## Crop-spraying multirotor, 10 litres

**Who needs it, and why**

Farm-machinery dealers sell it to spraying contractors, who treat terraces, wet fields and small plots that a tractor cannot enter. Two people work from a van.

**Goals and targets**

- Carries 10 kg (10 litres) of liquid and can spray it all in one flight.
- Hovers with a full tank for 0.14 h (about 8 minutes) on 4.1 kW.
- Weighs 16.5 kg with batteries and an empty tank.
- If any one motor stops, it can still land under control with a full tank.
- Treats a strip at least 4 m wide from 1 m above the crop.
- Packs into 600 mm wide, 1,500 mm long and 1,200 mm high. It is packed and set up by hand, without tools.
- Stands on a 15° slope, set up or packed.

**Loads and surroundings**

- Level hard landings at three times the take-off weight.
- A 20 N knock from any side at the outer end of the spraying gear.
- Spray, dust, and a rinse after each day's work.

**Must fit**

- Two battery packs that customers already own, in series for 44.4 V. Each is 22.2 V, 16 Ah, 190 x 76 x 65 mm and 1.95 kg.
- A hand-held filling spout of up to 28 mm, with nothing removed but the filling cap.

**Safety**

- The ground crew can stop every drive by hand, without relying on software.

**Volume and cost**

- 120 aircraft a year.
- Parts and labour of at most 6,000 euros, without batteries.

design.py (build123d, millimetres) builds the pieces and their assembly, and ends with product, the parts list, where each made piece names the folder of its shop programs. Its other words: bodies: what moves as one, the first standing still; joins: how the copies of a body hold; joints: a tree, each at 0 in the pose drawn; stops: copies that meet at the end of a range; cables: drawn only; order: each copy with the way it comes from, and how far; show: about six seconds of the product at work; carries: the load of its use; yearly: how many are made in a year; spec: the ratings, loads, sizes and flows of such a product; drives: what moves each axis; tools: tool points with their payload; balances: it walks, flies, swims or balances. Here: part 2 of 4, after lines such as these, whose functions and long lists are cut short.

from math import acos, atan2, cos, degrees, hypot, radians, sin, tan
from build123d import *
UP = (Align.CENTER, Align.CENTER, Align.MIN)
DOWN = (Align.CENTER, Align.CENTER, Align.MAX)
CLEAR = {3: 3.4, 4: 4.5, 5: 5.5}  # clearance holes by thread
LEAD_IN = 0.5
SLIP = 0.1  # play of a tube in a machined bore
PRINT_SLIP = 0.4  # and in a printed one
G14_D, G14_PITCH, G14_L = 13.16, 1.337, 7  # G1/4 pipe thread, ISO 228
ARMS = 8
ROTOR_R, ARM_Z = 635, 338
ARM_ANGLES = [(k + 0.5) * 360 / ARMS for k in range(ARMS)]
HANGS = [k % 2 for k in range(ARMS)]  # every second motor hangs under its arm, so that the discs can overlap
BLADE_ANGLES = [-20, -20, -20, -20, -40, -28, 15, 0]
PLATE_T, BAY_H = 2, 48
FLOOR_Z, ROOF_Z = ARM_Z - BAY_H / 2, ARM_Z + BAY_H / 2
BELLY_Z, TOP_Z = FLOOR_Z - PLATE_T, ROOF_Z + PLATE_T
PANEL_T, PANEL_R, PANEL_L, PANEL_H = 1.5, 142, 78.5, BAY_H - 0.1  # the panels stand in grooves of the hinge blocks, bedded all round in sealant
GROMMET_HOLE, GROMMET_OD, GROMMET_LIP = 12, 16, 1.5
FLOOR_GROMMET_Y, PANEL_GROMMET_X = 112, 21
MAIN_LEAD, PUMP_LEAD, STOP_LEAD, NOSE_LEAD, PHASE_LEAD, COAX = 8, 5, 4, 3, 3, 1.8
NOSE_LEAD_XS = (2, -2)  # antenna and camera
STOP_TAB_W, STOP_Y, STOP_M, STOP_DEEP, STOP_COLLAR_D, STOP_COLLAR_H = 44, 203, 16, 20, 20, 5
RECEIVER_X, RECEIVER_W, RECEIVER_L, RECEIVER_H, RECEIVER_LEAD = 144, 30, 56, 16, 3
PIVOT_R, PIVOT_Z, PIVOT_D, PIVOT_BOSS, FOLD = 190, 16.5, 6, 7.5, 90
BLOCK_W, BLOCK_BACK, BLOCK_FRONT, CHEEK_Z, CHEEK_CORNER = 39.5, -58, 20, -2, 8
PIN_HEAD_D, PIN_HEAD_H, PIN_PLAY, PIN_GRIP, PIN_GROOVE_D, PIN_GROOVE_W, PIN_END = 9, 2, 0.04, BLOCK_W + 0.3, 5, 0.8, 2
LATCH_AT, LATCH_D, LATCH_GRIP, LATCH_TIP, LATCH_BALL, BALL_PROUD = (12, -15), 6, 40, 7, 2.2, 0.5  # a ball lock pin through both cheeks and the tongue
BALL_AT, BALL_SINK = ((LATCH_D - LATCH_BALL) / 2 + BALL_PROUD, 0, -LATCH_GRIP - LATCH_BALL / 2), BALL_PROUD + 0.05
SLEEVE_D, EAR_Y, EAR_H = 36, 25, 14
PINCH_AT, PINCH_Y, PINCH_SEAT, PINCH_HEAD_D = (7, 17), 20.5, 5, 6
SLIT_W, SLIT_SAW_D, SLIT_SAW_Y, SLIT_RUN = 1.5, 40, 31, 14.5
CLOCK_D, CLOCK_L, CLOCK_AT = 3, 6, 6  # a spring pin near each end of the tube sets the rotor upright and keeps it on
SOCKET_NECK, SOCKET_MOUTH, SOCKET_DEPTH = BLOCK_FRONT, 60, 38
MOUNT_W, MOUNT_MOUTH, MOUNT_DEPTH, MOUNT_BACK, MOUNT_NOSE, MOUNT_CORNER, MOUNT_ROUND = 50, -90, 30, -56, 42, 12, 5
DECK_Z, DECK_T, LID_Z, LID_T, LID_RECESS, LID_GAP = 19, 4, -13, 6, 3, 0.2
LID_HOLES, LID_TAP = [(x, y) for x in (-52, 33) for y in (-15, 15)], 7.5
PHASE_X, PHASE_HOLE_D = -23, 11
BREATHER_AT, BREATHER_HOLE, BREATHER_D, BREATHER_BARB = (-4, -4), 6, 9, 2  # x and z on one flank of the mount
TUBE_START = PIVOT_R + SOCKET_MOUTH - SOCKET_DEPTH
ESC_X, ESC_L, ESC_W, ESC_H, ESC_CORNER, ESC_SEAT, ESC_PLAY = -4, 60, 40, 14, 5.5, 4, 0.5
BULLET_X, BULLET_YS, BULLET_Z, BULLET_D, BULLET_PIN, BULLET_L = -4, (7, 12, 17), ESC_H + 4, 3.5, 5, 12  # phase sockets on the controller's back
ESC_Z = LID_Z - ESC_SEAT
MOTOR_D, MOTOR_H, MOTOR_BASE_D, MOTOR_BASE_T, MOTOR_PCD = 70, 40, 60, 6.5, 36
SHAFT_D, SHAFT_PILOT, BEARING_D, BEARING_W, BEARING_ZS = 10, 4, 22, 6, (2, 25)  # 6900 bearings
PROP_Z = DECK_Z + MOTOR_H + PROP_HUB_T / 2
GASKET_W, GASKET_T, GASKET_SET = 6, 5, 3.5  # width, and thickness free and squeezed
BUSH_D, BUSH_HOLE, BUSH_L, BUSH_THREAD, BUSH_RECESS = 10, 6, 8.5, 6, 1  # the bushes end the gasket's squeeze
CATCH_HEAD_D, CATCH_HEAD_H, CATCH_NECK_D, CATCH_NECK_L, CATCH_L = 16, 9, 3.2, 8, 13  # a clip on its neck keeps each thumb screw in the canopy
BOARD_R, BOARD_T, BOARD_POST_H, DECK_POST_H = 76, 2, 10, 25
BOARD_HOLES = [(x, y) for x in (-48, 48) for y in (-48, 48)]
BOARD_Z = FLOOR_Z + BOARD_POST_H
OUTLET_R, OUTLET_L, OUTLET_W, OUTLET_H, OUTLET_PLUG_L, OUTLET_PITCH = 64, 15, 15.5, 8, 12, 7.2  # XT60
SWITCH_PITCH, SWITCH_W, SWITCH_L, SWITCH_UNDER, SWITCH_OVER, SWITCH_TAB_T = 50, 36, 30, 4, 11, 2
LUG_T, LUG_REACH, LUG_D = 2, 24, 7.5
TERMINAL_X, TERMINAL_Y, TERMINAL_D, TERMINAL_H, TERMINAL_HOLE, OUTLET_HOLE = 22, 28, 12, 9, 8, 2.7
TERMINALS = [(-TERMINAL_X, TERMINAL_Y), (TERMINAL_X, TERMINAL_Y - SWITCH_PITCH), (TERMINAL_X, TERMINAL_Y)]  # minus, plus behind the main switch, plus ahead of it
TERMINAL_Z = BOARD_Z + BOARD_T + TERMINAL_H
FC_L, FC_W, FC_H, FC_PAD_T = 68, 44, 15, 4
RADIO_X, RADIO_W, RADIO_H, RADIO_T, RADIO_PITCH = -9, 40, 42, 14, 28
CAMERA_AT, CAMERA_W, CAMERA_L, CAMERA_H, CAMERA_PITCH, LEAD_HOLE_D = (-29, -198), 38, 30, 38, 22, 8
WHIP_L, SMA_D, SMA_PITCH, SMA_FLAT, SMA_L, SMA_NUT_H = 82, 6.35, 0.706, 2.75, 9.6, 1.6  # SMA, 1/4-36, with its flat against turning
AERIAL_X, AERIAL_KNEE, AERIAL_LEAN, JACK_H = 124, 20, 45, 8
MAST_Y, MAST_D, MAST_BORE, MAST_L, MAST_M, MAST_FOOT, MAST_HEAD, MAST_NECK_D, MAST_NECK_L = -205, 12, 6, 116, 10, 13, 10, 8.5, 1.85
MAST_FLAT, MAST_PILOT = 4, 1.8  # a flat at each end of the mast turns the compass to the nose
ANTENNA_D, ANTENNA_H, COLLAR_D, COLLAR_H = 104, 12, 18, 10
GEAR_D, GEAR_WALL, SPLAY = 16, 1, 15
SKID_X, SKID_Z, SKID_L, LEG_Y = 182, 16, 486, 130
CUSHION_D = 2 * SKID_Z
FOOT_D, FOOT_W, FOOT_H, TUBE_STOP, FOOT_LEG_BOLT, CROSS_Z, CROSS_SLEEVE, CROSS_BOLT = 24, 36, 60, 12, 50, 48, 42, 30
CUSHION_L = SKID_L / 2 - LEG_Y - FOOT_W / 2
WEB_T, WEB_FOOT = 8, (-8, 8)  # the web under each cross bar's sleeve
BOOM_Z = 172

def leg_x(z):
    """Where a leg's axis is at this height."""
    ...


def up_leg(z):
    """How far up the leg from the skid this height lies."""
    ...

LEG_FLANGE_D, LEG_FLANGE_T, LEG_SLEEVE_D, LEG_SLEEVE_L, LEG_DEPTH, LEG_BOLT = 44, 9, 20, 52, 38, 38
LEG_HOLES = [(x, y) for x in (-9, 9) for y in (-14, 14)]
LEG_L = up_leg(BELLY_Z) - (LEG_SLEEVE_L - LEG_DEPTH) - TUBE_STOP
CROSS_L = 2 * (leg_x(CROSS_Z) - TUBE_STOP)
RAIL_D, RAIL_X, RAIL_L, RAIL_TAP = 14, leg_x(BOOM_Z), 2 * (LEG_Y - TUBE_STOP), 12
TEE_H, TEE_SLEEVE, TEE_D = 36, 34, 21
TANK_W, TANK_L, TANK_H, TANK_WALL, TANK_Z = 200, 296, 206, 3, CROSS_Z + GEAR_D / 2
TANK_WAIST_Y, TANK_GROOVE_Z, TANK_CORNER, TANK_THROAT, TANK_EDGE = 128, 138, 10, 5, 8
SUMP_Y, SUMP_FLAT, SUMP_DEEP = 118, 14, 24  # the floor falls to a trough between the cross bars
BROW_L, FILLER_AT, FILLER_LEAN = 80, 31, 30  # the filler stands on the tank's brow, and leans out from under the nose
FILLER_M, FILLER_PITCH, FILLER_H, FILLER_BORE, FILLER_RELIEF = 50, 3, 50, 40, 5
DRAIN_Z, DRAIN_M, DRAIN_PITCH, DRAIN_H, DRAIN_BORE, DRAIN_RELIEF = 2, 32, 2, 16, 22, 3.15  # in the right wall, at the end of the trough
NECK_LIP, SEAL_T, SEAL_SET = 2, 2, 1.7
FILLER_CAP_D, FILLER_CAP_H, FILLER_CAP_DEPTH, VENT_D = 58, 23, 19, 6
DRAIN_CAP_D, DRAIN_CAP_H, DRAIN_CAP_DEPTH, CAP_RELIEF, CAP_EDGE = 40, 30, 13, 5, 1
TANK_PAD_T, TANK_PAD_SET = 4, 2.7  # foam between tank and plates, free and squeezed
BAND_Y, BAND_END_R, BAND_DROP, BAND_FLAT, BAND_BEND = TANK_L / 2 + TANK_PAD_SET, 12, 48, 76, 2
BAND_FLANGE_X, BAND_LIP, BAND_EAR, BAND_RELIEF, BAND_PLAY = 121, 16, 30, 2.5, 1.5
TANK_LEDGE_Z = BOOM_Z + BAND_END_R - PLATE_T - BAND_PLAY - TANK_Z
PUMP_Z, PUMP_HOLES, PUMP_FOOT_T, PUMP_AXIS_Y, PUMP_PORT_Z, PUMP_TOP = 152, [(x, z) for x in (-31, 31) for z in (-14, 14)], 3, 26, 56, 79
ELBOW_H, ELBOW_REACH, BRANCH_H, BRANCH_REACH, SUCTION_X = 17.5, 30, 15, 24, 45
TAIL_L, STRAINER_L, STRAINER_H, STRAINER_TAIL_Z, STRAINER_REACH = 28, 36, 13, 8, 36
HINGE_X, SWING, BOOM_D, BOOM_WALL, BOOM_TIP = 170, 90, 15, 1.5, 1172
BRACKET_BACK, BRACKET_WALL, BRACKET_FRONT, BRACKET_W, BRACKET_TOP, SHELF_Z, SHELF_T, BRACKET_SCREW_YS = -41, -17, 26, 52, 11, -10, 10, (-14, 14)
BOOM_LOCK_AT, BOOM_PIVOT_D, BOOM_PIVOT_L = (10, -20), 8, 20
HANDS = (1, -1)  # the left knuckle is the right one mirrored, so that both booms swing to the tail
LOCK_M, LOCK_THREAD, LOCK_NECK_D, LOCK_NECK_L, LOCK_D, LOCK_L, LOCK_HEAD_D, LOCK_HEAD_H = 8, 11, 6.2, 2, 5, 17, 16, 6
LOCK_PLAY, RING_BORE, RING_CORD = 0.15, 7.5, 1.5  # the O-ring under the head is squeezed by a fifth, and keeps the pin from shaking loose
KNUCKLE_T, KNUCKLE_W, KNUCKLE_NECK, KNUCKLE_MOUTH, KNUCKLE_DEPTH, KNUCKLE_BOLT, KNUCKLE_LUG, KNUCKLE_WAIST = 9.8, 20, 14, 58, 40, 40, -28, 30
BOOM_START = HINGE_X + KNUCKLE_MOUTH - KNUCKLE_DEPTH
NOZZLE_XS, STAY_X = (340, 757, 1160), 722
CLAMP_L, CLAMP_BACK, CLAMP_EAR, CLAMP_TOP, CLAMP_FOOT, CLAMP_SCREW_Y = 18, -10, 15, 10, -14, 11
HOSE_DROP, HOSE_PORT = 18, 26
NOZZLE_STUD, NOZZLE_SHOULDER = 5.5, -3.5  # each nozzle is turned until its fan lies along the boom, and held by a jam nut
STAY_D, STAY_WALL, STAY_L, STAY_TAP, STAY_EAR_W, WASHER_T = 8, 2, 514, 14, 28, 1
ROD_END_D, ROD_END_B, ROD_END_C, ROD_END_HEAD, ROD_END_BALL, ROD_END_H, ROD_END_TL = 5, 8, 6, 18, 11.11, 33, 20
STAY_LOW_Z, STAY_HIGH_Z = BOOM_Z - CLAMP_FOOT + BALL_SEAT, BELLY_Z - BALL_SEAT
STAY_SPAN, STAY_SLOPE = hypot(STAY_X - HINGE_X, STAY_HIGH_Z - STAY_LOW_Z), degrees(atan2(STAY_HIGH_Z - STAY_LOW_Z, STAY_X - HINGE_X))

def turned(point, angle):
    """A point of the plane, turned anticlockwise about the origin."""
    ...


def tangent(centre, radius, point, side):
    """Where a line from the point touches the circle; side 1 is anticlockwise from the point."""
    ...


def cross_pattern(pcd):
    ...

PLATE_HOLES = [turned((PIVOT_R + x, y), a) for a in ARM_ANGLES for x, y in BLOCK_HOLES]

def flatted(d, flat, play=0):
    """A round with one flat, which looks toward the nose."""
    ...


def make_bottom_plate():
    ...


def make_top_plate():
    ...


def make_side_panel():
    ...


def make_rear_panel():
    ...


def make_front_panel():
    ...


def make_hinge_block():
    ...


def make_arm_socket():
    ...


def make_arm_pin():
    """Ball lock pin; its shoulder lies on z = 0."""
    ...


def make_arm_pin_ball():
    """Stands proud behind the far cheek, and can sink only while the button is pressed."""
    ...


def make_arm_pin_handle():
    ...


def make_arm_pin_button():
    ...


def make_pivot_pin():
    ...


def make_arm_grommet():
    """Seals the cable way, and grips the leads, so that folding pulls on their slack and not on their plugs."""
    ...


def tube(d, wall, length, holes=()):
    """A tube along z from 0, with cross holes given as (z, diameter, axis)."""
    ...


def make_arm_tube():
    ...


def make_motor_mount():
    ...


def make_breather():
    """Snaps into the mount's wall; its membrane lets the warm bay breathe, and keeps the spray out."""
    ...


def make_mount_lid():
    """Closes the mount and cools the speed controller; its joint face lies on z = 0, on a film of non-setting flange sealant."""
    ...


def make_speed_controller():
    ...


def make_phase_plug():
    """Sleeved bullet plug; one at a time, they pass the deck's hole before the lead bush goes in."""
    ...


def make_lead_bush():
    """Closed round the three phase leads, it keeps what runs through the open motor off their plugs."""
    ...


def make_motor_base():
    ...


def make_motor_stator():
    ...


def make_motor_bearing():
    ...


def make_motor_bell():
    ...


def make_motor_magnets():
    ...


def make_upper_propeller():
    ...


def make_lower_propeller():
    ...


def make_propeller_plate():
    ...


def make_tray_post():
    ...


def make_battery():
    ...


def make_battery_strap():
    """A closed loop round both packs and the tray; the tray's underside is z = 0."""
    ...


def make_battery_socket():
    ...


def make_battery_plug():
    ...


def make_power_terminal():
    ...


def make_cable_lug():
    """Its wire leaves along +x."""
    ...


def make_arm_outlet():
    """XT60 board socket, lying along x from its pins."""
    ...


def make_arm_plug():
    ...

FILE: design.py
def make_controller_deck():
    with BuildPart() as deck:
        with BuildSketch():
            RectangleRounded(FC_L + 4, FC_W + 4, 4)
            for x, y in BOARD_HOLES[:2]:
                SlotCenterToCenter(2 * hypot(x, y), 8, rotation=degrees(atan2(y, x)))
            with Locations(*BOARD_HOLES):
                Circle(CLEAR[3] / 2, mode=Mode.SUBTRACT)
        extrude(amount=PLATE_T)
    return deck.part


def make_controller_pad():
    with BuildPart() as pad:
        with BuildSketch():
            RectangleRounded(FC_L - 4, FC_W - 4, 4)
        extrude(amount=FC_PAD_T)
    return pad.part


def make_flight_controller():
    with BuildPart() as case:
        with BuildSketch():
            RectangleRounded(FC_L, FC_W, 4)
        extrude(amount=FC_H)
        chamfer(case.edges().group_by(Axis.Z)[-1], 1.5)
    return case.part


# ---------------------------------------------------------------- nose
def make_radio():
    with BuildPart() as case:
        with BuildSketch():
            RectangleRounded(RADIO_W, RADIO_H, 4)
        extrude(amount=RADIO_T)
        fillet(case.edges().group_by(Axis.Z)[-1], 2)
        with GridLocations(RADIO_PITCH, 0, 2, 1):
            Cylinder(1.5, 7, align=UP, mode=Mode.SUBTRACT)
    return case.part


def make_camera():
    with BuildPart() as case:
        Box(CAMERA_W, CAMERA_L, CAMERA_H, align=UP)
        fillet(case.edges().filter_by(Axis.Y).group_by(Axis.Z)[-1], 10)
        with Locations(Plane.XZ.offset(CAMERA_L / 2)), Locations((0, CAMERA_H / 2)):
            Cylinder(15, 6, align=UP)
            with Locations((0, 0, 6)):
                Cone(7, 11, 4, align=DOWN, mode=Mode.SUBTRACT)  # lens hood
        with GridLocations(CAMERA_PITCH, 0, 2, 1):
            Cylinder(1.5, 8, align=UP, mode=Mode.SUBTRACT)
        with Locations((0, 0, CAMERA_H)):
            Cylinder(SMA_D / 2, 5, align=UP)
    return case.part


def make_whip_aerial():
    with BuildPart() as whip:
        Cylinder(5, 20, align=UP)
        Cone(4.5, 2.5, WHIP_L, align=UP)
        fillet(whip.edges().group_by(Axis.Z)[-1], 2)
        Cylinder(SMA_D / 2, 7, align=UP, mode=Mode.SUBTRACT)
    return whip.part


def make_radio_aerial():
    """Its whip swivels and leans on a knee."""
    with BuildPart() as aerial:
        Cylinder(4.5, AERIAL_KNEE, align=UP)
        with Locations(Location((0, 0, AERIAL_KNEE), (-AERIAL_LEAN, 0, 0))):
            Cylinder(5, 10, rotation=(0, 90, 0))
            Cone(4, 3, WHIP_L, align=UP)
        Cylinder(SMA_D / 2, 7, align=UP, mode=Mode.SUBTRACT)
    return aerial.part


def make_aerial_jack():
    """Its flange seals on z = 0, and its lead leaves sideways."""
    with BuildPart() as jack:
        with BuildSketch():
            RegularPolygon(5, 6, major_radius=False)
        extrude(amount=2)
        Box(6, 6, JACK_H, align=UP)
        extrude(flatted(SMA_D, SMA_FLAT), -SMA_L)
    return jack.part


def make_mast():
    with BuildPart() as mast:
        with Locations((0, 0, -MAST_FOOT)):
            Cylinder(MAST_M / 2, MAST_FOOT + MAST_L + MAST_HEAD, align=UP)
        chamfer(mast.edges().filter_by(GeomType.CIRCLE), LEAD_IN)
        with BuildSketch(Plane.XY.offset(-MAST_PILOT)):  # thread relief
            Circle(MAST_M)
            Circle(MAST_NECK_D / 2, mode=Mode.SUBTRACT)
        extrude(amount=-MAST_NECK_L, mode=Mode.SUBTRACT)
        with Locations((0, -MAST_FLAT)):
            Box(MAST_D, MAST_D, 3 * MAST_L, align=(Align.CENTER, Align.MAX, Align.CENTER), mode=Mode.SUBTRACT)
        Cylinder(MAST_D / 2, MAST_L, align=UP)
        Hole(MAST_BORE / 2)
    return mast.part


def make_antenna():
    """Its collar sits on the mast's shoulder, and a set screw bears on the flat."""
    with BuildPart() as antenna:
        with Locations((0, 0, COLLAR_H)):
            Cylinder(ANTENNA_D / 2, ANTENNA_H, align=UP)
        chamfer(antenna.edges().group_by(Axis.Z)[0], 3)
        fillet(antenna.edges().group_by(Axis.Z)[-1], 5)
        Cylinder(COLLAR_D / 2, COLLAR_H, align=UP)
        extrude(flatted(MAST_M, MAST_FLAT, SLIP / 2), MAST_HEAD + 0.5, mode=Mode.SUBTRACT)
        with Locations(Plane.XZ), Locations((0, COLLAR_H / 2)):
            Cylinder(1.5, COLLAR_D, align=UP, mode=Mode.SUBTRACT)
    return antenna.part


# ---------------------------------------------------------------- landing gear
LEG_CROSS_HOLES = [(FOOT_LEG_BOLT - TUBE_STOP, CLEAR[3], "Y"), (up_leg(BOOM_Z) - TUBE_STOP, CLEAR[5], "Y"), (up_leg(BELLY_Z) - LEG_BOLT - TUBE_STOP, CLEAR[3], "Y")]
SKID_CROSS_HOLES = [(SKID_L / 2 + side * LEG_Y, CLEAR[3], "X") for side in (-1, 1)]
BAR_CROSS_HOLES = [(z, CLEAR[3], "Y") for z in (CROSS_BOLT - TUBE_STOP, CROSS_L - CROSS_BOLT + TUBE_STOP)]
BOOM_CROSS_HOLES = [(HINGE_X + KNUCKLE_BOLT - BOOM_START, CLEAR[3], "Y")]


def make_leg():
    return tube(GEAR_D, GEAR_WALL, LEG_L, LEG_CROSS_HOLES)


def make_skid():
    return tube(GEAR_D, GEAR_WALL, SKID_L, SKID_CROSS_HOLES)


def make_cross_bar():
    return tube(GEAR_D, GEAR_WALL, CROSS_L, BAR_CROSS_HOLES)


def make_skid_cushion():
    return tube(CUSHION_D, (CUSHION_D - GEAR_D) / 2, CUSHION_L)


def make_leg_socket():
    """Its axis is the leg's; the flange's top is slanted to lie on the bottom plate."""
    seat = Plane.XY.rotated((0, SPLAY, 0))
    with BuildPart() as socket:
        with Locations((0, 0, -LEG_FLANGE_T)):
            Cylinder(LEG_FLANGE_D / 2, 2 * LEG_FLANGE_T, align=UP)
        Cylinder(LEG_SLEEVE_D / 2, LEG_SLEEVE_L, align=DOWN)
        chamfer(socket.edges().group_by(Axis.Z)[0], LEAD_IN)
        split(bisect_by=seat, keep=Keep.BOTTOM)
        with Locations((0, 0, -LEG_SLEEVE_L)):
            Cylinder((GEAR_D + SLIP) / 2, LEG_DEPTH, align=UP, mode=Mode.SUBTRACT)
            Cone((GEAR_D + SLIP) / 2 + LEAD_IN, (GEAR_D + SLIP) / 2, LEAD_IN, align=UP, mode=Mode.SUBTRACT)
        with Locations(seat), Locations(*LEG_HOLES):
            Cylinder(2, 1.5 * LEG_FLANGE_T, align=DOWN, mode=Mode.SUBTRACT)
        with Locations((0, 0, -LEG_BOLT)):
            Cylinder(CLEAR[3] / 2, LEG_FLANGE_D, rotation=(90, 0, 0), mode=Mode.SUBTRACT)
    return socket.part


def make_foot():
    """Joins skid (along y, through the origin), leg and cross bar."""
    bore = (GEAR_D + PRINT_SLIP) / 2
    leg = Plane.XY.rotated((0, -SPLAY, 0))
    bar = Plane((leg_x(CROSS_Z) - SKID_X, 0, CROSS_Z - SKID_Z), (0, 0, 1), (-1, 0, 0))
    bolts = [Plane.YZ, Plane(leg.offset(FOOT_LEG_BOLT).origin, z_dir=(0, 1, 0)), Plane(bar.offset(CROSS_BOLT).origin, z_dir=(0, 1, 0))]
    with BuildPart() as foot:
        with Locations(Plane.XZ):
            Cylinder(FOOT_D / 2, FOOT_W)
        with Locations(leg):
            Cylinder(FOOT_D / 2 - 0.2, FOOT_H, align=UP)
        with Locations(bar):
            Cylinder(FOOT_D / 2 - 0.5, CROSS_SLEEVE, align=UP)
        with BuildSketch(Plane.XZ):
            mouth = bar.offset(CROSS_SLEEVE - 1).origin
            Polygon(WEB_FOOT, (WEB_FOOT[0], mouth.Z), (mouth.X, mouth.Z), (mouth.X, mouth.Z - FOOT_D / 2), align=None)
        extrude(amount=WEB_T / 2, both=True)
        with Locations(*bolts):
            Cylinder(4, FOOT_D + 1)  # flat seats for head and nut
            Cylinder(CLEAR[3] / 2, 2 * FOOT_D, mode=Mode.SUBTRACT)
        with Locations(Plane.YZ.offset(-(FOOT_D + 1) / 2)):
            Cylinder(4, FOOT_D, align=DOWN, mode=Mode.SUBTRACT)
        with Locations(Plane.XZ):
            Cylinder(bore, FOOT_W, mode=Mode.SUBTRACT)
        with Locations(leg.offset(TUBE_STOP), bar.offset(TUBE_STOP)):
            Cylinder(bore, FOOT_H, align=UP, mode=Mode.SUBTRACT)
        with Locations(leg.offset(FOOT_H), bar.offset(CROSS_SLEEVE), Plane.XZ.offset(FOOT_W / 2), Plane((0, FOOT_W / 2, 0), z_dir=(0, 1, 0))):
            Cone(bore, bore + LEAD_IN, LEAD_IN, align=DOWN, mode=Mode.SUBTRACT)
    return foot.part


def make_rail_tee():
    """On the leg (along z): the side rail enters from -y, and a tank plate is bolted to its +y boss."""
    with BuildPart() as tee:
        Cylinder(FOOT_D / 2, TEE_H)
        with Locations(Plane.XZ):
            Cylinder(TEE_D / 2, TEE_SLEEVE, align=UP)
            Cylinder(TEE_D / 2 - 2, BAND_Y - LEG_Y, align=DOWN)
            Hole(CLEAR[5] / 2)
            with Locations((0, 0, TUBE_STOP)):
                Cylinder((RAIL_D + PRINT_SLIP) / 2, TEE_SLEEVE, align=UP, mode=Mode.SUBTRACT)
        Hole((GEAR_D + PRINT_SLIP) / 2)
        chamfer(tee.edges().group_by(Axis.Z)[0] + tee.edges().group_by(Axis.Z)[-1] + tee.edges().group_by(Axis.Y)[0], LEAD_IN)
    return tee.part


def make_side_rail():
    with BuildPart() as rail:
        Cylinder(RAIL_D / 2, RAIL_L)
        for end in (Plane.XY.offset(RAIL_L / 2), Plane((0, 0, -RAIL_L / 2), z_dir=(0, 0, -1))):
            with Locations(end):
                Cylinder(2.5, RAIL_TAP, align=DOWN, mode=Mode.SUBTRACT)
                Cylinder(2.1, RAIL_TAP + 3, align=DOWN, mode=Mode.SUBTRACT)
        with Locations(*[(0, 0, z) for z in BRACKET_SCREW_YS]):
            Cylinder(CLEAR[4] / 2, 2 * RAIL_D, rotation=(90, 0, 0), mode=Mode.SUBTRACT)
    return rail.part


def tube_plug(d, wall):
    with BuildPart() as plug:
        Cylinder(d / 2, 3, align=UP)
        fillet(plug.edges().group_by(Axis.Z)[-1], 1.2)
        Cylinder(d / 2 - wall - 1, 11, align=DOWN)
        with Locations(*[(0, 0, z) for z in (-3, -6, -9)]):
            Cylinder(d / 2 - wall + 0.2, 0.6)  # ribs that fold over in the tube
        with Locations((0, 0, 1.5)):
            Cylinder(d / 2 - wall - 2.2, 12.5, align=DOWN, mode=Mode.SUBTRACT)
    return plug.part


def make_skid_plug():
    return tube_plug(GEAR_D, GEAR_WALL)


def make_boom_plug():
    return tube_plug(BOOM_D, BOOM_WALL)


# ---------------------------------------------------------------- tank and pump
def on_brow(along):
    """A point of the tank's brow, so far down from its top, as y and z."""
    y, z = turned((-along, 0), FILLER_LEAN)
    return y - TANK_WAIST_Y, z + TANK_H


FILLER_SEAT = Location((0, *on_brow(FILLER_AT)), (FILLER_LEAN, 0, 0))
DRAIN_SEAT = Location((TANK_W / 2, 0, DRAIN_Z), (0, 90, 0))


def tank_body(inset):
    """The tank's outside, set in by this much."""
    end, waist = TANK_L / 2, TANK_WAIST_Y
    throats = [(waist, TANK_LEDGE_Z), (-waist, TANK_GROOVE_Z), (-waist, TANK_LEDGE_Z)]
    with BuildPart() as body:
        with BuildSketch(Plane.YZ) as profile:
            Polygon((-end, 0), (-SUMP_Y, 0), (-SUMP_FLAT, -SUMP_DEEP), (SUMP_FLAT, -SUMP_DEEP), (SUMP_Y, 0), (end, 0), (end, TANK_LEDGE_Z), throats[0],
                    (waist, TANK_H), on_brow(0), on_brow(BROW_L), *throats[1:], (-end, TANK_LEDGE_Z), align=None)
            corners = [(v.X, v.Y) for v in profile.vertices()]
            for corner in corners:
                hollow = any(hypot(corner[0] - y, corner[1] - z) < 0.01 for y, z in throats)
                fillet(profile.vertices().sort_by_distance((*corner, 0))[0], TANK_THROAT if hollow else TANK_CORNER)
            if inset:
                offset(amount=-inset)
        extrude(amount=TANK_W / 2 - inset, both=True)
        fillet(body.edges().group_by(Axis.X)[0] + body.edges().group_by(Axis.X)[-1], TANK_EDGE - inset)
    return body.part


def make_tank():
    with BuildPart() as tank:
        add(tank_body(0))
        add(tank_body(TANK_WALL), mode=Mode.SUBTRACT)
        with Locations(FILLER_SEAT):
            Hole(FILLER_BORE / 2 + NECK_LIP, 2 * TANK_WALL)
        with Locations(DRAIN_SEAT):
            Hole(DRAIN_BORE / 2 + NECK_LIP, 2 * TANK_WALL)
    return tank.part


def tank_neck(thread, pitch, height, bore, relief):
    """A threaded neck whose flange is spin-welded to the tank; a pilot centres it in its hole."""
    with BuildPart() as neck:
        with Locations((0, 0, NECK_LIP + relief)):
            Cylinder(thread / 2, height - NECK_LIP - relief, align=UP)
        chamfer(neck.edges().group_by(Axis.Z)[-1], pitch / 2)
        Cylinder(thread / 2 - 0.7 * pitch, height, align=UP)
        Cylinder(thread / 2 + NECK_LIP, NECK_LIP, align=UP)
        Cylinder((bore - SLIP) / 2 + NECK_LIP, TANK_WALL, align=DOWN)
        Hole(bore / 2)
    return neck.part


def make_filler_neck():
    return tank_neck(FILLER_M, FILLER_PITCH, FILLER_H, FILLER_BORE, FILLER_RELIEF)


def make_drain_neck():
    return tank_neck(DRAIN_M, DRAIN_PITCH, DRAIN_H, DRAIN_BORE, DRAIN_RELIEF)


def screw_cap(d, height, thread, depth, hole):
    """Its rim lies on z = 0; the seal sits in the thread's relief."""
    with BuildPart() as cap:
        Cylinder(d / 2, height, align=UP)
        chamfer(cap.edges().group_by(Axis.Z)[-1], CAP_EDGE)
        Cylinder(thread / 2, depth, align=UP, mode=Mode.SUBTRACT)
        with Locations((0, 0, depth)):
            Cylinder(thread / 2 + 0.5, CAP_RELIEF, align=DOWN, mode=Mode.SUBTRACT)
        Hole(hole / 2)
    return cap.part


def make_filler_cap():
    return screw_cap(FILLER_CAP_D, FILLER_CAP_H, FILLER_M, FILLER_CAP_DEPTH, VENT_D)


def make_vent_valve():
    """A duckbill: air comes in as the tank empties, and no liquid splashes out."""
    seat = FILLER_CAP_H - FILLER_CAP_DEPTH
    with BuildPart() as valve:
        with BuildSketch(Plane.XY.offset(-seat - 1)):
            Circle(VENT_D / 2)
        with BuildSketch(Plane.XY.offset(-seat - 9)):
            Ellipse(VENT_D / 2, 0.5)
        loft()
        Cylinder(VENT_D / 2 + 2, GROMMET_LIP, align=UP)
        Cylinder(VENT_D / 2 + 0.1, seat, align=DOWN)
        with Locations((0, 0, -seat)):
            Cylinder(VENT_D / 2 + 0.5, 1, align=DOWN)  # the bead that keeps it in
        Cylinder(1.5, 2 * (seat + 3), mode=Mode.SUBTRACT)
    return valve.part


def make_drain_cap():
    return screw_cap(DRAIN_CAP_D, DRAIN_CAP_H, DRAIN_M, DRAIN_CAP_DEPTH, G14_D)


def flat_seal(thread, bore):
    with BuildPart() as seal:
        with BuildSketch():
            Circle(thread / 2)
            Circle(bore / 2, mode=Mode.SUBTRACT)
        extrude(amount=SEAL_T)
    return seal.part


def make_filler_seal():
    return flat_seal(FILLER_M, FILLER_BORE)


def make_drain_seal():
    return flat_seal(DRAIN_M, DRAIN_BORE)


def band_web(pump):
    """The tank plate's face, about the middle of its two bolts, up to where the bend begins."""
    toe = tangent((RAIL_X, 0), BAND_END_R, (BAND_FLAT, -BAND_DROP), 1)
    bend_z, notch = BAND_END_R - PLATE_T - BAND_BEND, BAND_FLANGE_X + BAND_RELIEF
    with BuildSketch() as web:
        with BuildLine():
            Polyline(toe, (BAND_FLAT, -BAND_DROP), (0, -BAND_DROP), (0, bend_z), (BAND_FLANGE_X, bend_z), (BAND_FLANGE_X, bend_z - PLATE_T),
                     (notch, bend_z - PLATE_T), (notch, BAND_END_R), (RAIL_X, BAND_END_R))
            RadiusArc((RAIL_X, BAND_END_R), toe, BAND_END_R)
        make_face()
        with Locations((RAIL_X, 0)):
            Circle(CLEAR[5] / 2, mode=Mode.SUBTRACT)
        mirror(about=Plane.YZ)
        if pump:
            with Locations((0, PUMP_Z - BOOM_Z)), Locations(*PUMP_HOLES):
                Circle(CLEAR[4] / 2, mode=Mode.SUBTRACT)
    return web.sketch


def band_flange():
    """The flange in plan, from where the bend ends: a lip over the tank's ledge, and an ear beside each flank."""
    with BuildSketch() as flange:
        Rectangle(2 * BAND_FLANGE_X, BAND_EAR - BAND_BEND, align=(Align.CENTER, Align.MIN))
        with Locations((0, BAND_LIP - BAND_BEND)):
            Rectangle(TANK_W + 2 * BAND_PLAY, BAND_EAR, align=(Align.CENTER, Align.MIN), mode=Mode.SUBTRACT)
        fillet([v for v in flange.vertices() if v.Y > 1], 2)
    return flange.sketch


def tank_plate(pump):
    """The web lies on z = 0, below it; the flange stands up along the top edge."""
    centre = (BAND_END_R - PLATE_T - BAND_BEND, BAND_BEND)
    with BuildPart() as plate:
        extrude(band_web(pump), PLATE_T, dir=(0, 0, -1))
        with BuildSketch(Plane.YZ):
            with Locations(centre):
                Circle(BAND_BEND + PLATE_T)
                Circle(BAND_BEND, mode=Mode.SUBTRACT)
                Rectangle(3 * PLATE_T, 3 * PLATE_T, align=(Align.MIN, Align.MAX), mode=Mode.INTERSECT)
        extrude(amount=BAND_FLANGE_X, both=True)
        extrude(Plane((0, BAND_END_R, BAND_BEND), (1, 0, 0), (0, -1, 0)) * band_flange(), PLATE_T, dir=(0, -1, 0))
    return plate.part


def make_front_tank_plate():
    return tank_plate(False)


def make_rear_tank_plate():
    return tank_plate(True)


def make_tank_pad():
    with BuildPart() as pad:
        with BuildSketch():
            RectangleRounded(140, 16, 4)
        extrude(amount=TANK_PAD_T)
    return pad.part


def make_pump_body():
    """Its feet lie on y = 0; the motor is below, the head above."""
    with BuildPart() as pump:
        with BuildSketch(Plane.XZ):
            RectangleRounded(76, 42, 5)
            with Locations(*PUMP_HOLES):
                Circle(CLEAR[4] / 2, mode=Mode.SUBTRACT)
        extrude(amount=-PUMP_FOOT_T)
        with Locations((0, PUMP_AXIS_Y, -44)):
            Cylinder(25, 84, align=UP)
        with BuildSketch(Plane.XY.offset(40)):
            with Locations((0, PUMP_AXIS_Y)):
                RectangleRounded(2 * PUMP_AXIS_Y, 2 * PUMP_AXIS_Y, 10)
        extrude(amount=PUMP_TOP - 40)
        chamfer(pump.edges().group_by(Axis.Z)[-1], 3)
        with Locations(Plane.YZ), Locations((PUMP_AXIS_Y, PUMP_PORT_Z)):
            Cylinder(9, SUCTION_X, align=UP)  # push-in inlet for 12 mm tube
            Cylinder(3.5, SUCTION_X, align=UP, mode=Mode.SUBTRACT)
            with Locations((0, 0, SUCTION_X)):
                Cylinder(6.1, 18, align=DOWN, mode=Mode.SUBTRACT)
        with Locations(Plane((0, 2 * PUMP_AXIS_Y, PUMP_PORT_Z), z_dir=(0, 1, 0))):
            Cylinder(G14_D / 2, G14_L + 2, align=DOWN, mode=Mode.SUBTRACT)
            Cylinder(3.5, PUMP_AXIS_Y, align=DOWN, mode=Mode.SUBTRACT)
        with Locations((0, PUMP_AXIS_Y)):
            with Locations((0, 0, -14)):
                Cylinder(21, 52, mode=Mode.SUBTRACT)  # motor room
            with Locations((0, 0, 29)):
                Cylinder(14, 18, mode=Mode.SUBTRACT)  # crank room, under the diaphragm
            with Locations((0, 0, -43)):
                Cylinder(3.02, 70, align=UP, mode=Mode.SUBTRACT)  # the shaft's two bearings
    return pump.part


def make_pump_rotor():
    with BuildPart() as rotor:
        with Locations((0, 0, -14)):
            Cylinder(20, 51.8)
        with Locations((0, 0, -42.9)):
            Cylinder(3, 77, align=UP)
        with Locations((1.5, 0, 29)):
            Cylinder(9.5, 7)  # eccentric with its bearing
    return rotor.part


def push_fitting(height, body_d, reach, tube_d, both):
    """A G1/4 push-in elbow, or a tee if it reaches both ways."""
    with BuildPart() as fitting:
        Cylinder(G14_D / 2, G14_L, align=DOWN)
        with BuildSketch():
            RegularPolygon(8, 6, major_radius=False)
        extrude(amount=5.5)
        Cylinder(7, height, align=UP)
        with BuildSketch(Plane.YZ.offset(reach)):
            with Locations((0, height)):
                Circle(body_d / 2)
        extrude(amount=-(2 * reach if both else reach + body_d / 2))
        with Locations(Plane.YZ.offset(reach)), Locations((0, height)):
            Cylinder(tube_d / 2 + 0.1, 2 * reach if both else reach + 4, align=DOWN, mode=Mode.SUBTRACT)
        with Locations((0, 0, height)):
            Cylinder(3.5, height + G14_L, align=DOWN, mode=Mode.SUBTRACT)
    return fitting.part


def make_drain_elbow():
    return push_fitting(ELBOW_H, 21, ELBOW_REACH, 12, False)


def make_branch_tee():
    return push_fitting(BRANCH_H, 15, BRANCH_REACH, 8, True)


def make_hose_tail():
    with BuildPart() as tail:
        with BuildSketch():
            RegularPolygon(8.5, 6, major_radius=False)
        extrude(amount=6)
        Cylinder(G14_D / 2, G14_L, align=DOWN)
        Cylinder(3.9, TAIL_L, align=UP)
        with Locations(*[(0, 0, TAIL_L - 4.4 * k) for k in range(4)]):
            Cone(4.5, 4, 4.4, align=DOWN)  # barbs
        Hole(3)
    return tail.part


def make_strainer():
    """Lies in the tank's trough and draws through the mesh underneath; it comes out through the drain neck."""
    with BuildPart() as strainer:
        Box(16, STRAINER_L, STRAINER_H, align=UP)
        fillet(strainer.edges().filter_by(Axis.Y).group_by(Axis.Z)[-1], 4)
        with Locations(Plane((0, 0, STRAINER_TAIL_Z), z_dir=(0, 1, 0))):
            Cylinder(4.25, STRAINER_REACH, align=UP)
            Cylinder(3, STRAINER_REACH, align=UP, mode=Mode.SUBTRACT)
        Box(12, STRAINER_L - 4, STRAINER_TAIL_Z + 2, align=UP, mode=Mode.SUBTRACT)
        Box(16, STRAINER_L - 8, 2, align=UP, mode=Mode.SUBTRACT)
    return strainer.part


# ---------------------------------------------------------------- boom
def bracket_profile():
    with BuildSketch() as profile:
        with Locations((BRACKET_BACK, SHELF_Z - SHELF_T)):
            Rectangle(BRACKET_FRONT - BRACKET_BACK, BRACKET_TOP - SHELF_Z + SHELF_T, align=Align.MIN)
        chamfer(profile.vertices().group_by(Axis.X)[0], 4)
    return profile.sketch


BOOM_LOCK_HOLES = [(x, hand * y) for hand in HANDS for x, y in (BOOM_LOCK_AT, turned(BOOM_LOCK_AT, SWING))]  # spread and folded, for either side


def make_boom_bracket():
    with BuildPart() as bracket:
        with BuildSketch(Plane.XZ):
            add(bracket_profile())
            with Locations((BRACKET_WALL, SHELF_Z)):
                Rectangle(BRACKET_W, BRACKET_W, align=Align.MIN, mode=Mode.SUBTRACT)  # the shelf that the knuckle turns on
            with Locations((RAIL_X - HINGE_X, 0)):
                Circle((RAIL_D + SLIP) / 2, mode=Mode.SUBTRACT)
        extrude(amount=BRACKET_W / 2, both=True)
        Hole(BOOM_PIVOT_D / 2)
        with Locations(*BOOM_LOCK_HOLES):
            Hole(LOCK_D / 2)
        with Locations(*[(RAIL_X - HINGE_X, y) for y in BRACKET_SCREW_YS]):
            Hole(2)
            Cylinder(CLEAR[4] / 2, BRACKET_TOP, align=UP, mode=Mode.SUBTRACT)
    return bracket.part


def knuckle_plan():
    """Its two straight back faces meet the bracket's wall, spread and folded."""
    stop = [turned((BRACKET_WALL, y), -SWING) for y in (BRACKET_W / 2, 0)]
    half = KNUCKLE_W / 2
    with BuildSketch() as plan:
        with BuildLine():
            Polyline((BRACKET_WALL, 0), (BRACKET_WALL, KNUCKLE_LUG), (KNUCKLE_NECK, KNUCKLE_LUG), (KNUCKLE_WAIST, -half), (KNUCKLE_MOUTH, -half),
                     (KNUCKLE_MOUTH, half), (KNUCKLE_WAIST, half), *stop)
            Line(stop[1], (BRACKET_WALL, 0))
        make_face()
        fillet([v for v in plan.vertices() if abs(v.X - KNUCKLE_WAIST) < 0.01], 6)
    return plan.sketch


def make_boom_knuckle():
    with BuildPart() as knuckle:
        extrude(Plane.XY.offset(SHELF_Z) * knuckle_plan(), KNUCKLE_T, dir=(0, 0, 1))
        with Locations(((KNUCKLE_NECK + KNUCKLE_MOUTH) / 2, 0)):
            Box(KNUCKLE_MOUTH - KNUCKLE_NECK, KNUCKLE_W, KNUCKLE_W)
        with Locations(Plane.YZ.offset(KNUCKLE_MOUTH)):
            Cylinder((BOOM_D + SLIP) / 2, KNUCKLE_DEPTH, align=DOWN, mode=Mode.SUBTRACT)
            Cone((BOOM_D + SLIP) / 2, (BOOM_D + SLIP) / 2 + LEAD_IN, LEAD_IN, align=DOWN, mode=Mode.SUBTRACT)
        Hole(BOOM_PIVOT_D / 2)
        with Locations(BOOM_LOCK_AT):
            Hole(LOCK_M / 2)
        with Locations(Plane.XZ), Locations((KNUCKLE_BOLT, 0)):
            Hole(CLEAR[3] / 2)
    return knuckle.part


def make_left_boom_knuckle():
    with BuildPart() as knuckle:
        add(make_boom_knuckle())
        mirror(about=Plane.XZ, mode=Mode.REPLACE)
    return knuckle.part


def make_lock_pin():
    """Screwed through the knuckle, its plain end enters the bracket, and its shoulder presses the play out."""
    with BuildPart() as pin:
        Cylinder(LOCK_HEAD_D / 2, LOCK_HEAD_H, align=UP)
        chamfer(pin.edges().group_by(Axis.Z)[-1], LEAD_IN)
        Cylinder(LOCK_NECK_D / 2, LOCK_NECK_L, align=DOWN)
        with Locations((0, 0, -LOCK_NECK_L)):
            Cylinder(LOCK_M / 2, LOCK_THREAD - LOCK_NECK_L, align=DOWN)
        chamfer(pin.edges().group_by(Axis.Z)[0], 0.8)
        Cylinder((LOCK_D - LOCK_PLAY) / 2, LOCK_L, align=DOWN)
        chamfer(pin.edges().group_by(Axis.Z)[0], LEAD_IN)
    return pin.part


def make_lock_ring():
    with BuildPart() as ring:
        Torus((RING_BORE + RING_CORD) / 2, RING_CORD / 2)
    return ring.part


def make_boom_tube():
    return tube(BOOM_D, BOOM_WALL, BOOM_TIP - BOOM_START, BOOM_CROSS_HOLES)


def clamp_section():
    with BuildSketch() as section:
        with Locations((CLAMP_BACK, CLAMP_FOOT)):
            RectangleRounded(CLAMP_EAR - CLAMP_BACK, CLAMP_TOP - CLAMP_FOOT, 1, align=Align.MIN)
    return section.sketch


def make_boom_clamp():
    """Slit clamp on the boom; the M5 hole in its foot takes a nozzle or, turned over, a stay."""
    with BuildPart() as clamp:
        with BuildSketch(Plane.YZ):
            add(clamp_section())
            Circle((BOOM_D + SLIP) / 2, mode=Mode.SUBTRACT)
            Rectangle(CLAMP_EAR, SLIT_W, align=(Align.MIN, Align.CENTER), mode=Mode.SUBTRACT)
        extrude(amount=CLAMP_L / 2, both=True)
        Cylinder(2.5, -CLAMP_FOOT, align=DOWN, mode=Mode.SUBTRACT)
        with Locations((0, CLAMP_SCREW_Y)):
            Hole(1.5)
            Cylinder(CLEAR[3] / 2, CLAMP_TOP, align=UP, mode=Mode.SUBTRACT)
    return clamp.part


def make_stay():
    with BuildPart() as stay:
        add(tube(STAY_D, STAY_WALL, STAY_L))
        for end in (Plane.XY.offset(STAY_L), Plane((0, 0, 0), z_dir=(0, 0, -1))):
            with Locations(end):
                Cylinder(ROD_END_D / 2, STAY_TAP, align=DOWN, mode=Mode.SUBTRACT)
                Cylinder(2.1, STAY_TAP + 3, align=DOWN, mode=Mode.SUBTRACT)
    return stay.part


def make_rod_end_body():
    """The ball's centre is the origin, and the stud points along -z."""
    neck = -(ROD_END_BALL + ROD_END_HEAD) / 4
    with BuildPart() as body:
        with Locations(Plane.XZ):
            Cylinder(ROD_END_HEAD / 2, ROD_END_C)
        fillet(body.edges().filter_by(GeomType.CIRCLE), 0.9)
        with BuildSketch(Plane.XZ):
            Polygon((0, neck), (0, -ROD_END_H), (ROD_END_D / 2 - 0.55, -ROD_END_H), (ROD_END_D / 2, 0.8 - ROD_END_H), (ROD_END_D / 2, ROD_END_TL - ROD_END_H),
                    (2.8, -ROD_END_HEAD / 2 - 0.8), (2.9, neck), align=None)
        revolve(axis=Axis.Z)
        with Locations(Plane.XZ.offset(ROD_END_C / 2), Plane.XZ.offset(-ROD_END_C / 2)):
            Cylinder(6.6, 0.6, mode=Mode.SUBTRACT)  # the race lies a little below the eye's faces
        Sphere(ROD_END_BALL / 2 + 0.03, mode=Mode.SUBTRACT)
    return body.part


def make_rod_end_ball():
    with BuildPart() as ball:
        Sphere(ROD_END_BALL / 2)
        Box(ROD_END_HEAD, ROD_END_B, ROD_END_HEAD, mode=Mode.INTERSECT)
        with Locations(Plane.XZ):
            Hole(ROD_END_D / 2)
    return ball.part


def nozzle_body(through):
    """Hangs from its steel M5 stud; the anti-drip valve looks outward along +x."""
    with BuildPart() as nozzle:
        with BuildSketch(Plane.XZ) as profile:
            Polygon((0, NOZZLE_STUD), (0, -92), (9, -92), (13, -86), (13, -70), (8.5, -66), (8.5, -36), (13, -30), (13, -8), (8, NOZZLE_SHOULDER),
                    (2.5, NOZZLE_SHOULDER), (2.5, NOZZLE_STUD), align=None)
        revolve(axis=Axis.Z)
        with Locations((0, 0, -78)):
            Box(32, 4, 12)  # wings of the bayonet cap
        with Locations(Plane.YZ), Locations((0, -HOSE_DROP)):
            for end in (DOWN, UP)[:1 + through]:  # push-in ports for 8 mm tube
                Cylinder(6.5, HOSE_PORT, align=end)
                Cylinder(4.1, HOSE_PORT, align=end, mode=Mode.SUBTRACT)
        with Locations(Plane.YZ), Locations((0, -50)):
            Cylinder(8, 20, align=UP)
            with Locations((0, 0, 29)):
                Cylinder(14, 22)
        fillet(nozzle.edges().filter_by(GeomType.CIRCLE).filter_by(lambda e: abs(e.radius - 14) < 0.01), 5)
        with Locations((0, 0, -HOSE_DROP + 3)):
            Cylinder(3, 92, align=DOWN, mode=Mode.SUBTRACT)
    return nozzle.part


def make_nozzle():
    return nozzle_body(True)


def make_end_nozzle():
    return nozzle_body(False)


def make_nozzle_tip():
    with BuildPart() as tip:
        with Locations((0, 0, -92)):
            Cylinder(6, 10, align=DOWN)
            Cylinder(3, 8, align=UP)
        Hole(0.6, 110)
        with Locations((0, 0, -102)):
            Box(12, 2, 2, rotation=(45, 0, 0), mode=Mode.SUBTRACT)  # the flat fan's slot
    return tip.part


# ---------------------------------------------------------------- standard parts
def hex_recess(across, depth):
    with BuildPart() as recess:
        with BuildSketch():
            RegularPolygon(across / 2, 6, major_radius=False)
        extrude(amount=-depth)
    return recess.part


def make_cap_screw(d, length):
    """ISO 4762."""
    head, key = {3: (5.5, 2.5), 4: (7, 3), 5: (8.5, 4)}[d]
    with BuildPart() as screw:
        Cylinder(head / 2, d, align=UP)
        Cylinder(d / 2, length, align=DOWN)
        with Locations((0, 0, d)):
            add(hex_recess(key, 0.55 * d), mode=Mode.SUBTRACT)
    return screw.part


def make_button_screw(d, length):
    """ISO 7380."""
    head, high, key = {3: (5.7, 1.65, 2), 4: (7.6, 2.2, 2.5), 6: (10.5, 3.3, 4)}[d]
    with BuildPart() as screw:
        Cylinder(head / 2, 0.15 * high, align=UP)
        with Locations((0, 0, 0.15 * high)):
            Cone(head / 2, 0.65 * key, 0.85 * high, align=UP)
        Cylinder(d / 2, length, align=DOWN)
        with Locations((0, 0, high)):
            add(hex_recess(key, 0.6 * high), mode=Mode.SUBTRACT)
    return screw.part


def make_nut(d, across, high, collar=0):
    """ISO 4032 or 4035, or ISO 10511 with its collar."""
    with BuildPart() as nut:
        with BuildSketch():
            RegularPolygon(across / 2, 6, major_radius=False)
        extrude(amount=high)
        Cylinder(0.46 * across, high + collar, align=UP)
        Hole(d / 2)
    return nut.part


def make_washer(bore, outside, thickness):
    """ISO 7089, or DIN 137 pressed flat."""
    with BuildPart() as washer:
        Cylinder(outside / 2, thickness, align=UP)
        Hole(bore / 2)
    return washer.part


def make_boom_pivot():
    """ISO 7379 shoulder screw with an M6 thread; the shoulder ends on z = 0."""
    with BuildPart() as screw:
        Cylinder(BOOM_PIVOT_D / 2 - 0.015, BOOM_PIVOT_L, align=UP)
        Cylinder(2.3, 2.6, align=DOWN)
        with Locations((0, 0, -2.6)):
            Cylinder(3, 8.4, align=DOWN)
        with Locations((0, 0, BOOM_PIVOT_L + 5.5)):
            Cylinder(6.5, 5.5, align=DOWN)
            add(hex_recess(4, 3.3), mode=Mode.SUBTRACT)
    return screw.part

def make_thumb_screw():
    with BuildPart() as screw:
        Cylinder(CATCH_HEAD_D / 2, CATCH_HEAD_H, align=UP)
        with PolarLocations(CATCH_HEAD_D / 2, 23):
            Box(0.6, 0.6, CATCH_HEAD_H, rotation=(0, 0, 45), align=UP, mode=Mode.SUBTRACT)
        Cylinder(CATCH_NECK_D / 2, CATCH_NECK_L, align=DOWN)
        with Locations((0, 0, -CATCH_L)):
            Cylinder(2, CATCH_L - CATCH_NECK_L, align=UP)
    return screw.part


def make_rivet_bush():
    """A blind rivet nut, drawn as set; its head is recessed for the thumb screw's clip."""
    with BuildPart() as bush:
        Cylinder(BUSH_D / 2, GASKET_SET, align=UP)
        Cylinder(BUSH_HOLE / 2, BUSH_L, align=DOWN)
        with Locations((0, 0, -PLATE_T)):
            Cylinder(BUSH_HOLE / 2 + 1, 1, align=DOWN)  # the bulge under the plate
        Hole(2)
        with Locations((0, 0, GASKET_SET)):
            CounterBoreHole(2.1, BUSH_D / 2 - 1.2, BUSH_RECESS, GASKET_SET + BUSH_L - BUSH_THREAD)
    return bush.part


def make_spring_pin():
    """ISO 8752, as driven in."""
    with BuildPart() as pin:
        Cylinder(CLOCK_D / 2, CLOCK_L, align=DOWN)
        chamfer(pin.edges().filter_by(GeomType.CIRCLE), 0.3)
        Hole(CLOCK_D / 2 - 0.6)
        Box(0.36, CLOCK_D, CLOCK_L, align=(Align.CENTER, Align.MAX, Align.MAX), mode=Mode.SUBTRACT)
    return pin.part


def make_set_screw(d, length):
    """ISO 4026."""
    with BuildPart() as screw:
        Cylinder(d / 2, length, align=DOWN)
        chamfer(screw.edges().group_by(Axis.Z)[0], 0.12 * d)
        add(hex_recess(d / 2, 0.65 * d), mode=Mode.SUBTRACT)
    return screw.part


def make_clip(groove, outside, thickness):
    """DIN 6799."""
    mouth, jaw = 0.32 * groove, 0.6 * groove
    with BuildPart() as clip:
        with BuildSketch():
            Circle(outside / 2)
            Circle(groove / 2, mode=Mode.SUBTRACT)
            Polygon((0, -mouth), (2 * jaw, -jaw), (2 * jaw, jaw), (0, mouth), align=None, mode=Mode.SUBTRACT)
        extrude(amount=thickness)
    return clip.part


def make_standoff(length, stud):
    with BuildPart() as standoff:
        with BuildSketch():
            RegularPolygon(2.75, 6, major_radius=False)
        extrude(amount=length)
        with Locations((0, 0, length)):
            Cylinder(1.5, 8 if stud else length, align=DOWN, mode=Mode.SUBTRACT)
        if stud:
            Cylinder(1.5, stud, align=DOWN)
    return standoff.part


def make_grommet(panel, bore, xs=(0,)):
    with BuildPart() as grommet:
        with Locations((0, 0, GROMMET_LIP / 2), (0, 0, -panel - GROMMET_LIP / 2)):
            Cylinder(GROMMET_OD / 2, GROMMET_LIP)
        Cylinder(GROMMET_HOLE / 2, panel, align=DOWN)
        with Locations(*[(x, 0) for x in xs]):
            Hole(bore / 2)
    return grommet.part


# ---------------------------------------------------------------- places
OVER, ALONG_X, ALONG_Y, BACK_Y = Rot(180, 0, 0), Rot(0, 90, 0), Rot(-90, 0, 0), Rot(90, 0, 0)  # turn z to -z, +x, +y and -y
SPOKES = [Rot(0, 0, a) for a in ARM_ANGLES]
HINGES = [spoke * Pos(PIVOT_R, 0, ARM_Z) for spoke in SPOKES]
LATCHES = [hinge * Pos(LATCH_AT[0], BLOCK_W / 2, LATCH_AT[1]) * ALONG_Y for hinge in HINGES]
PINCHES = [hinge * Pos(SOCKET_MOUTH, 0) * OVER for hinge in HINGES]
MOUNTS = [spoke * Pos(ROTOR_R, 0, ARM_Z) * Rot(180 * hangs, 0, 0) for spoke, hangs in zip(SPOKES, HANGS)]
MOTORS = [mount * Pos(0, 0, DECK_Z) for mount in MOUNTS]
ESCS = [mount * Pos(ESC_X, 0, ESC_Z) for mount in MOUNTS]
BELLS = [motor * Rot(0, 0, (blade - a) * (1 - 2 * hangs)) for motor, blade, a, hangs in zip(MOTORS, BLADE_ANGLES, ARM_ANGLES, HANGS)]
PROPS = [bell * Pos(0, 0, PROP_Z - DECK_Z) * Rot(180 * hangs, 0, 0) for bell, hangs in zip(BELLS, HANGS)]
PANELS = [Rot(0, 0, k * 360 / ARMS) * Pos(0, PANEL_T - PANEL_R, FLOOR_Z + PANEL_H / 2) * BACK_Y for k in range(ARMS)]
FRONT, REAR = PANELS[0], PANELS[ARMS // 2]
OUTLETS = [spoke * Pos(OUTLET_R, 0, BOARD_Z + BOARD_T) for spoke in SPOKES]
SIDES = [Rot(0, 0, 0), Rot(0, 0, 180)]  # right and left
FEET = [side * Pos(SKID_X, y, SKID_Z) for side in SIDES for y in (-LEG_Y, LEG_Y)]
LEGS = [foot * Rot(0, -SPLAY, 0) for foot in FEET]
TEES = [leg * Pos(0, 0, up_leg(BOOM_Z)) * Rot(0, 0, 180 * (1 - k % 2)) for k, leg in enumerate(LEGS)]
SKID_ENDS = [side * Pos(SKID_X, way * SKID_L / 2, SKID_Z) * Rot(-90 * way, 0, 0) for side in SIDES for way in (-1, 1)]
GEAR_BOLTS = [  # the middle of each cross bolt, and half of its grip
    *[(foot * ALONG_X, FOOT_D / 2 + 0.5) for foot in FEET],
    *[(leg * Pos(0, 0, FOOT_LEG_BOLT) * ALONG_Y, FOOT_D / 2 + 0.5) for leg in LEGS],
    *[(foot * Pos(leg_x(CROSS_Z) - SKID_X - CROSS_BOLT, 0, CROSS_Z - SKID_Z) * ALONG_Y, FOOT_D / 2 + 0.5) for foot in FEET],
    *[(leg * Pos(0, 0, up_leg(BELLY_Z) - LEG_BOLT) * ALONG_Y, LEG_SLEEVE_D / 2) for leg in LEGS]]
BOOMS = [side * Pos(HINGE_X, 0, BOOM_Z) for side in SIDES]
LOCKS = [place * Pos(BOOM_LOCK_AT[0], hand * BOOM_LOCK_AT[1], SHELF_Z + LOCK_THREAD) for place, hand in zip(BOOMS, HANDS)]
STAYS = [side * Pos(HINGE_X, 0, STAY_HIGH_Z) * Rot(0, STAY_SLOPE, 0) for side in SIDES]
EYES = [stay * end * Plane((0, 0, 0), (0, -1, 0), (-1, 0, 0)).location for stay in STAYS for end in (Pos(), Pos(STAY_SPAN, 0) * Rot(0, 0, 180))]  # upper and lower
BALLS = [side * Pos(x, 0, z) for side in SIDES for x, z in ((HINGE_X, STAY_HIGH_Z), (STAY_X, STAY_LOW_Z))]
TERMINAL_TOPS = [Pos(x, y, TERMINAL_Z + stack) for (x, y), stack in zip(TERMINALS, (LUG_T, SWITCH_TAB_T, SWITCH_TAB_T + LUG_T))]
LUGS = [top * Pos(0, 0, -LUG_T) * Rot(0, 0, 90) for top in TERMINAL_TOPS[::2]]
SWITCH, STOP, RECEIVER = Pos(TERMINAL_X, TERMINAL_Y - SWITCH_PITCH / 2, TERMINAL_Z), Pos(0, STOP_Y, TOP_Z), Pos(RECEIVER_X, 0, TOP_Z)
JACKS, ANTENNA = [Pos(hand * AERIAL_X, 0, FLOOR_Z) for hand in HANDS], Pos(0, MAST_Y, TOP_Z + MAST_L)
NOZZLE_CLAMPS = [side * Pos(x, 0, BOOM_Z) for side in SIDES for x in NOZZLE_XS]
STAY_CLAMPS = [side * Pos(STAY_X, 0, BOOM_Z) * OVER for side in SIDES]
NOZZLES = [clamp * Pos(0, 0, CLAMP_FOOT) for clamp in NOZZLE_CLAMPS]
BANDS = [side * Pos(0, BAND_Y, BOOM_Z) * BACK_Y for side in SIDES]  # rear and front
TANK = Pos(0, 0, TANK_Z)
FILLER = TANK * FILLER_SEAT * Pos(0, 0, FILLER_H + SEAL_SET)  # the ceilings of the two caps
DRAIN = TANK * DRAIN_SEAT * Pos(0, 0, DRAIN_H + SEAL_SET)
STRAINER = TANK * Pos(0, 0, TANK_WALL - SUMP_DEEP) * Rot(0, 0, -90)
ELBOW = DRAIN * Pos(0, 0, DRAIN_CAP_H - DRAIN_CAP_DEPTH) * Rot(0, 0, 90)
PUMP = Pos(0, BAND_Y + PLATE_T, PUMP_Z)
BRANCH = PUMP * Pos(0, 2 * PUMP_AXIS_Y, PUMP_PORT_Z) * ALONG_Y

if __name__ == "__main__":
    block, socket, arm_tube, mount, lid = make_hinge_block(), make_arm_socket(), make_arm_tube(), make_motor_mount(), make_mount_lid()
    pivot_pin, clip, lock_pin, esc, panel = make_pivot_pin(), make_clip(PIN_GROOVE_D, 11, 0.7), make_lock_pin(), make_speed_controller(), make_side_panel()
    base, stator, bearing, bell, magnets = make_motor_base(), make_motor_stator(), make_motor_bearing(), make_motor_bell(), make_motor_magnets()
    upper, lower, prop_plate, bush = make_upper_propeller(), make_lower_propeller(), make_propeller_plate(), make_lead_bush()
    post, battery, strap, inlet, inlet_plug = make_tray_post(), make_battery(), make_battery_strap(), make_battery_socket(), make_battery_plug()
    outlet, outlet_plug, board_post, deck_post = make_arm_outlet(), make_arm_plug(), make_standoff(BOARD_POST_H, 0), make_standoff(DECK_POST_H, 6)
    leg, skid, cross_bar, cushion, skid_plug = make_leg(), make_skid(), make_cross_bar(), make_skid_cushion(), make_skid_plug()
    leg_socket, foot, tee, rail = make_leg_socket(), make_foot(), make_rail_tee(), make_side_rail()
    bracket, boom, boom_plug, clamp, stay = make_boom_bracket(), make_boom_tube(), make_boom_plug(), make_boom_clamp(), make_stay()
    nozzle, end_nozzle, tip = make_nozzle(), make_end_nozzle(), make_nozzle_tip()
    boom_pivot, rod_end, ball, lock_ring, arm_grommet = make_boom_pivot(), make_rod_end_body(), make_rod_end_ball(), make_lock_ring(), make_arm_grommet()
    terminal, lug, tank_pad, rivet_bush, thumb_screw, catch_clip = make_power_terminal(), make_cable_lug(), make_tank_pad(), make_rivet_bush(), make_thumb_screw(), make_clip(CATCH_NECK_D, 7, 0.6)
    arm_pin, pin_handle, pin_button, pin_ball, spring_pin = make_arm_pin(), make_arm_pin_handle(), make_arm_pin_button(), make_arm_pin_ball(), make_spring_pin()
    phase_plug, breather, jack, jack_nut, aerial = make_phase_plug(), make_breather(), make_aerial_jack(), make_nut(SMA_D, 8, SMA_NUT_H), make_radio_aerial()
    nut = {size[0]: make_nut(*size) for size in [(3, 5.5, 2.4, 1.6), (4, 7, 3.2, 1.8), (5, 8, 4.7, 1.5), (6, 10, 5.2, 1.8)]}
    jam_nut, stay_washer, pivot_washer, wave_washer = make_nut(5, 8, 2.5), make_washer(5.3, 10, WASHER_T), make_washer(6.4, 12, 1.6), make_washer(6.4, 12, 0.5)
    cap = {size: make_cap_screw(*size) for size in [(3, 12), (3, 16), (3, 25), (3, 30), (4, 10), (4, 30), (5, 16), (5, 20), (5, 45)]}
    button = {size: make_button_screw(*size) for size in [(3, 6), (3, 8), (3, 12), (4, 8), (4, 10), (4, 12), (6, 10), (6, 12)]}
    assembly = Compound(children=[
        Pos(0, 0, BELLY_Z) * make_bottom_plate(),  # Bottom plate-1
        Pos(0, 0, ROOF_Z) * make_top_plate(),  # Top plate-1
        FRONT * make_front_panel(),  # Front panel-1
        REAR * make_rear_panel(),  # Rear panel-1
        *[place * panel for k, place in enumerate(PANELS) if k % (ARMS // 2)],  # Side panel
        Pos(0, FLOOR_GROMMET_Y, FLOOR_Z) * make_grommet(PLATE_T, PUMP_LEAD),  # Floor grommet-1
        FRONT * Pos(PANEL_GROMMET_X, 0, PANEL_T) * make_grommet(PANEL_T, NOSE_LEAD, NOSE_LEAD_XS),  # Panel grommet-1
        REAR * Pos(0, 0, PANEL_T) * make_grommet(PANEL_T, STOP_LEAD),  # Rear grommet-1
        *[place * block for place in HINGES],  # Hinge block
        *[place * Pos(BLOCK_BACK, 0) * ALONG_X * arm_grommet for place in HINGES],  # Arm grommet
        *[Pos(x, y, BELLY_Z) * OVER * button[4, 10] for x, y in PLATE_HOLES],  # Bottom screw
        *[Pos(x, y, TOP_Z) * button[4, 10] for x, y in PLATE_HOLES],  # Top screw
        *[place * socket for place in HINGES],  # Arm socket
        *[place * Pos(0, -BLOCK_W / 2, PIVOT_Z) * ALONG_Y * pivot_pin for place in HINGES],  # Pivot pin
        *[place * Pos(0, PIN_GRIP - BLOCK_W / 2 + 0.05, PIVOT_Z) * ALONG_Y * Rot(0, 0, 90) * clip for place in HINGES],  # Pivot clip
        *[place * arm_pin for place in LATCHES],  # Arm pin
        *[place * pin_handle for place in LATCHES],  # Arm pin handle
        *[place * pin_button for place in LATCHES],  # Arm pin button
        *[place * Pos(BALL_AT) * pin_ball for place in LATCHES],  # Arm pin ball
        *[place * Pos(-x, PINCH_Y, PINCH_SEAT) * cap[3, 12] for place in PINCHES for x in PINCH_AT],  # Socket screw
        *[place * Pos(CLOCK_AT - SOCKET_DEPTH, 0, SLEEVE_D / 2) * Rot(0, 0, 90) * spring_pin for place in PINCHES],  # Socket pin
        *[spoke * Pos(TUBE_START, 0, ARM_Z) * ALONG_X * arm_tube for spoke in SPOKES],  # Arm tube
        *[place * mount for place in MOUNTS],  # Motor mount
        *[place * Pos(MOUNT_MOUTH + x, -PINCH_Y, PINCH_SEAT) * cap[3, 12] for place in MOUNTS for x in PINCH_AT],  # Mount screw
        *[place * Pos(MOUNT_MOUTH + MOUNT_DEPTH - CLOCK_AT, 0, SLEEVE_D / 2) * Rot(0, 0, 90) * spring_pin for place in MOUNTS],  # Mount pin
        *[place * Pos(BREATHER_AT[0], MOUNT_W / 2, BREATHER_AT[1]) * ALONG_Y * breather for place in MOUNTS],  # Breather
        *[place * Pos(0, 0, LID_Z) * lid for place in MOUNTS],  # Mount lid
        *[place * Pos(x, y, LID_Z - LID_T) * OVER * button[3, 12] for place in MOUNTS for x, y in LID_HOLES],  # Lid screw
        *[place * esc for place in ESCS],  # Speed controller
        *[place * Pos(BULLET_X, y, BULLET_Z) * ALONG_X * phase_plug for place in ESCS for y in BULLET_YS],  # Phase plug
        *[place * base for place in MOTORS],  # Motor base
        *[place * stator for place in MOTORS],  # Motor stator
        *[place * Pos(0, 0, z) * bearing for place in MOTORS for z in BEARING_ZS],  # Motor bearing
        *[place * bell for place in BELLS],  # Motor bell
        *[place * magnets for place in BELLS],  # Motor magnets
        *[place * Pos(x, y, -DECK_T) * OVER * cap[4, 10] for place in MOTORS for x, y in cross_pattern(MOTOR_PCD)],  # Motor screw
        *[place * Pos(PHASE_X, 0, -DECK_T) * bush for place in MOTORS],  # Lead bush
        *[place * upper for place in PROPS[0::2]],  # Upper propeller
        *[place * lower for place in PROPS[1::2]],  # Lower propeller
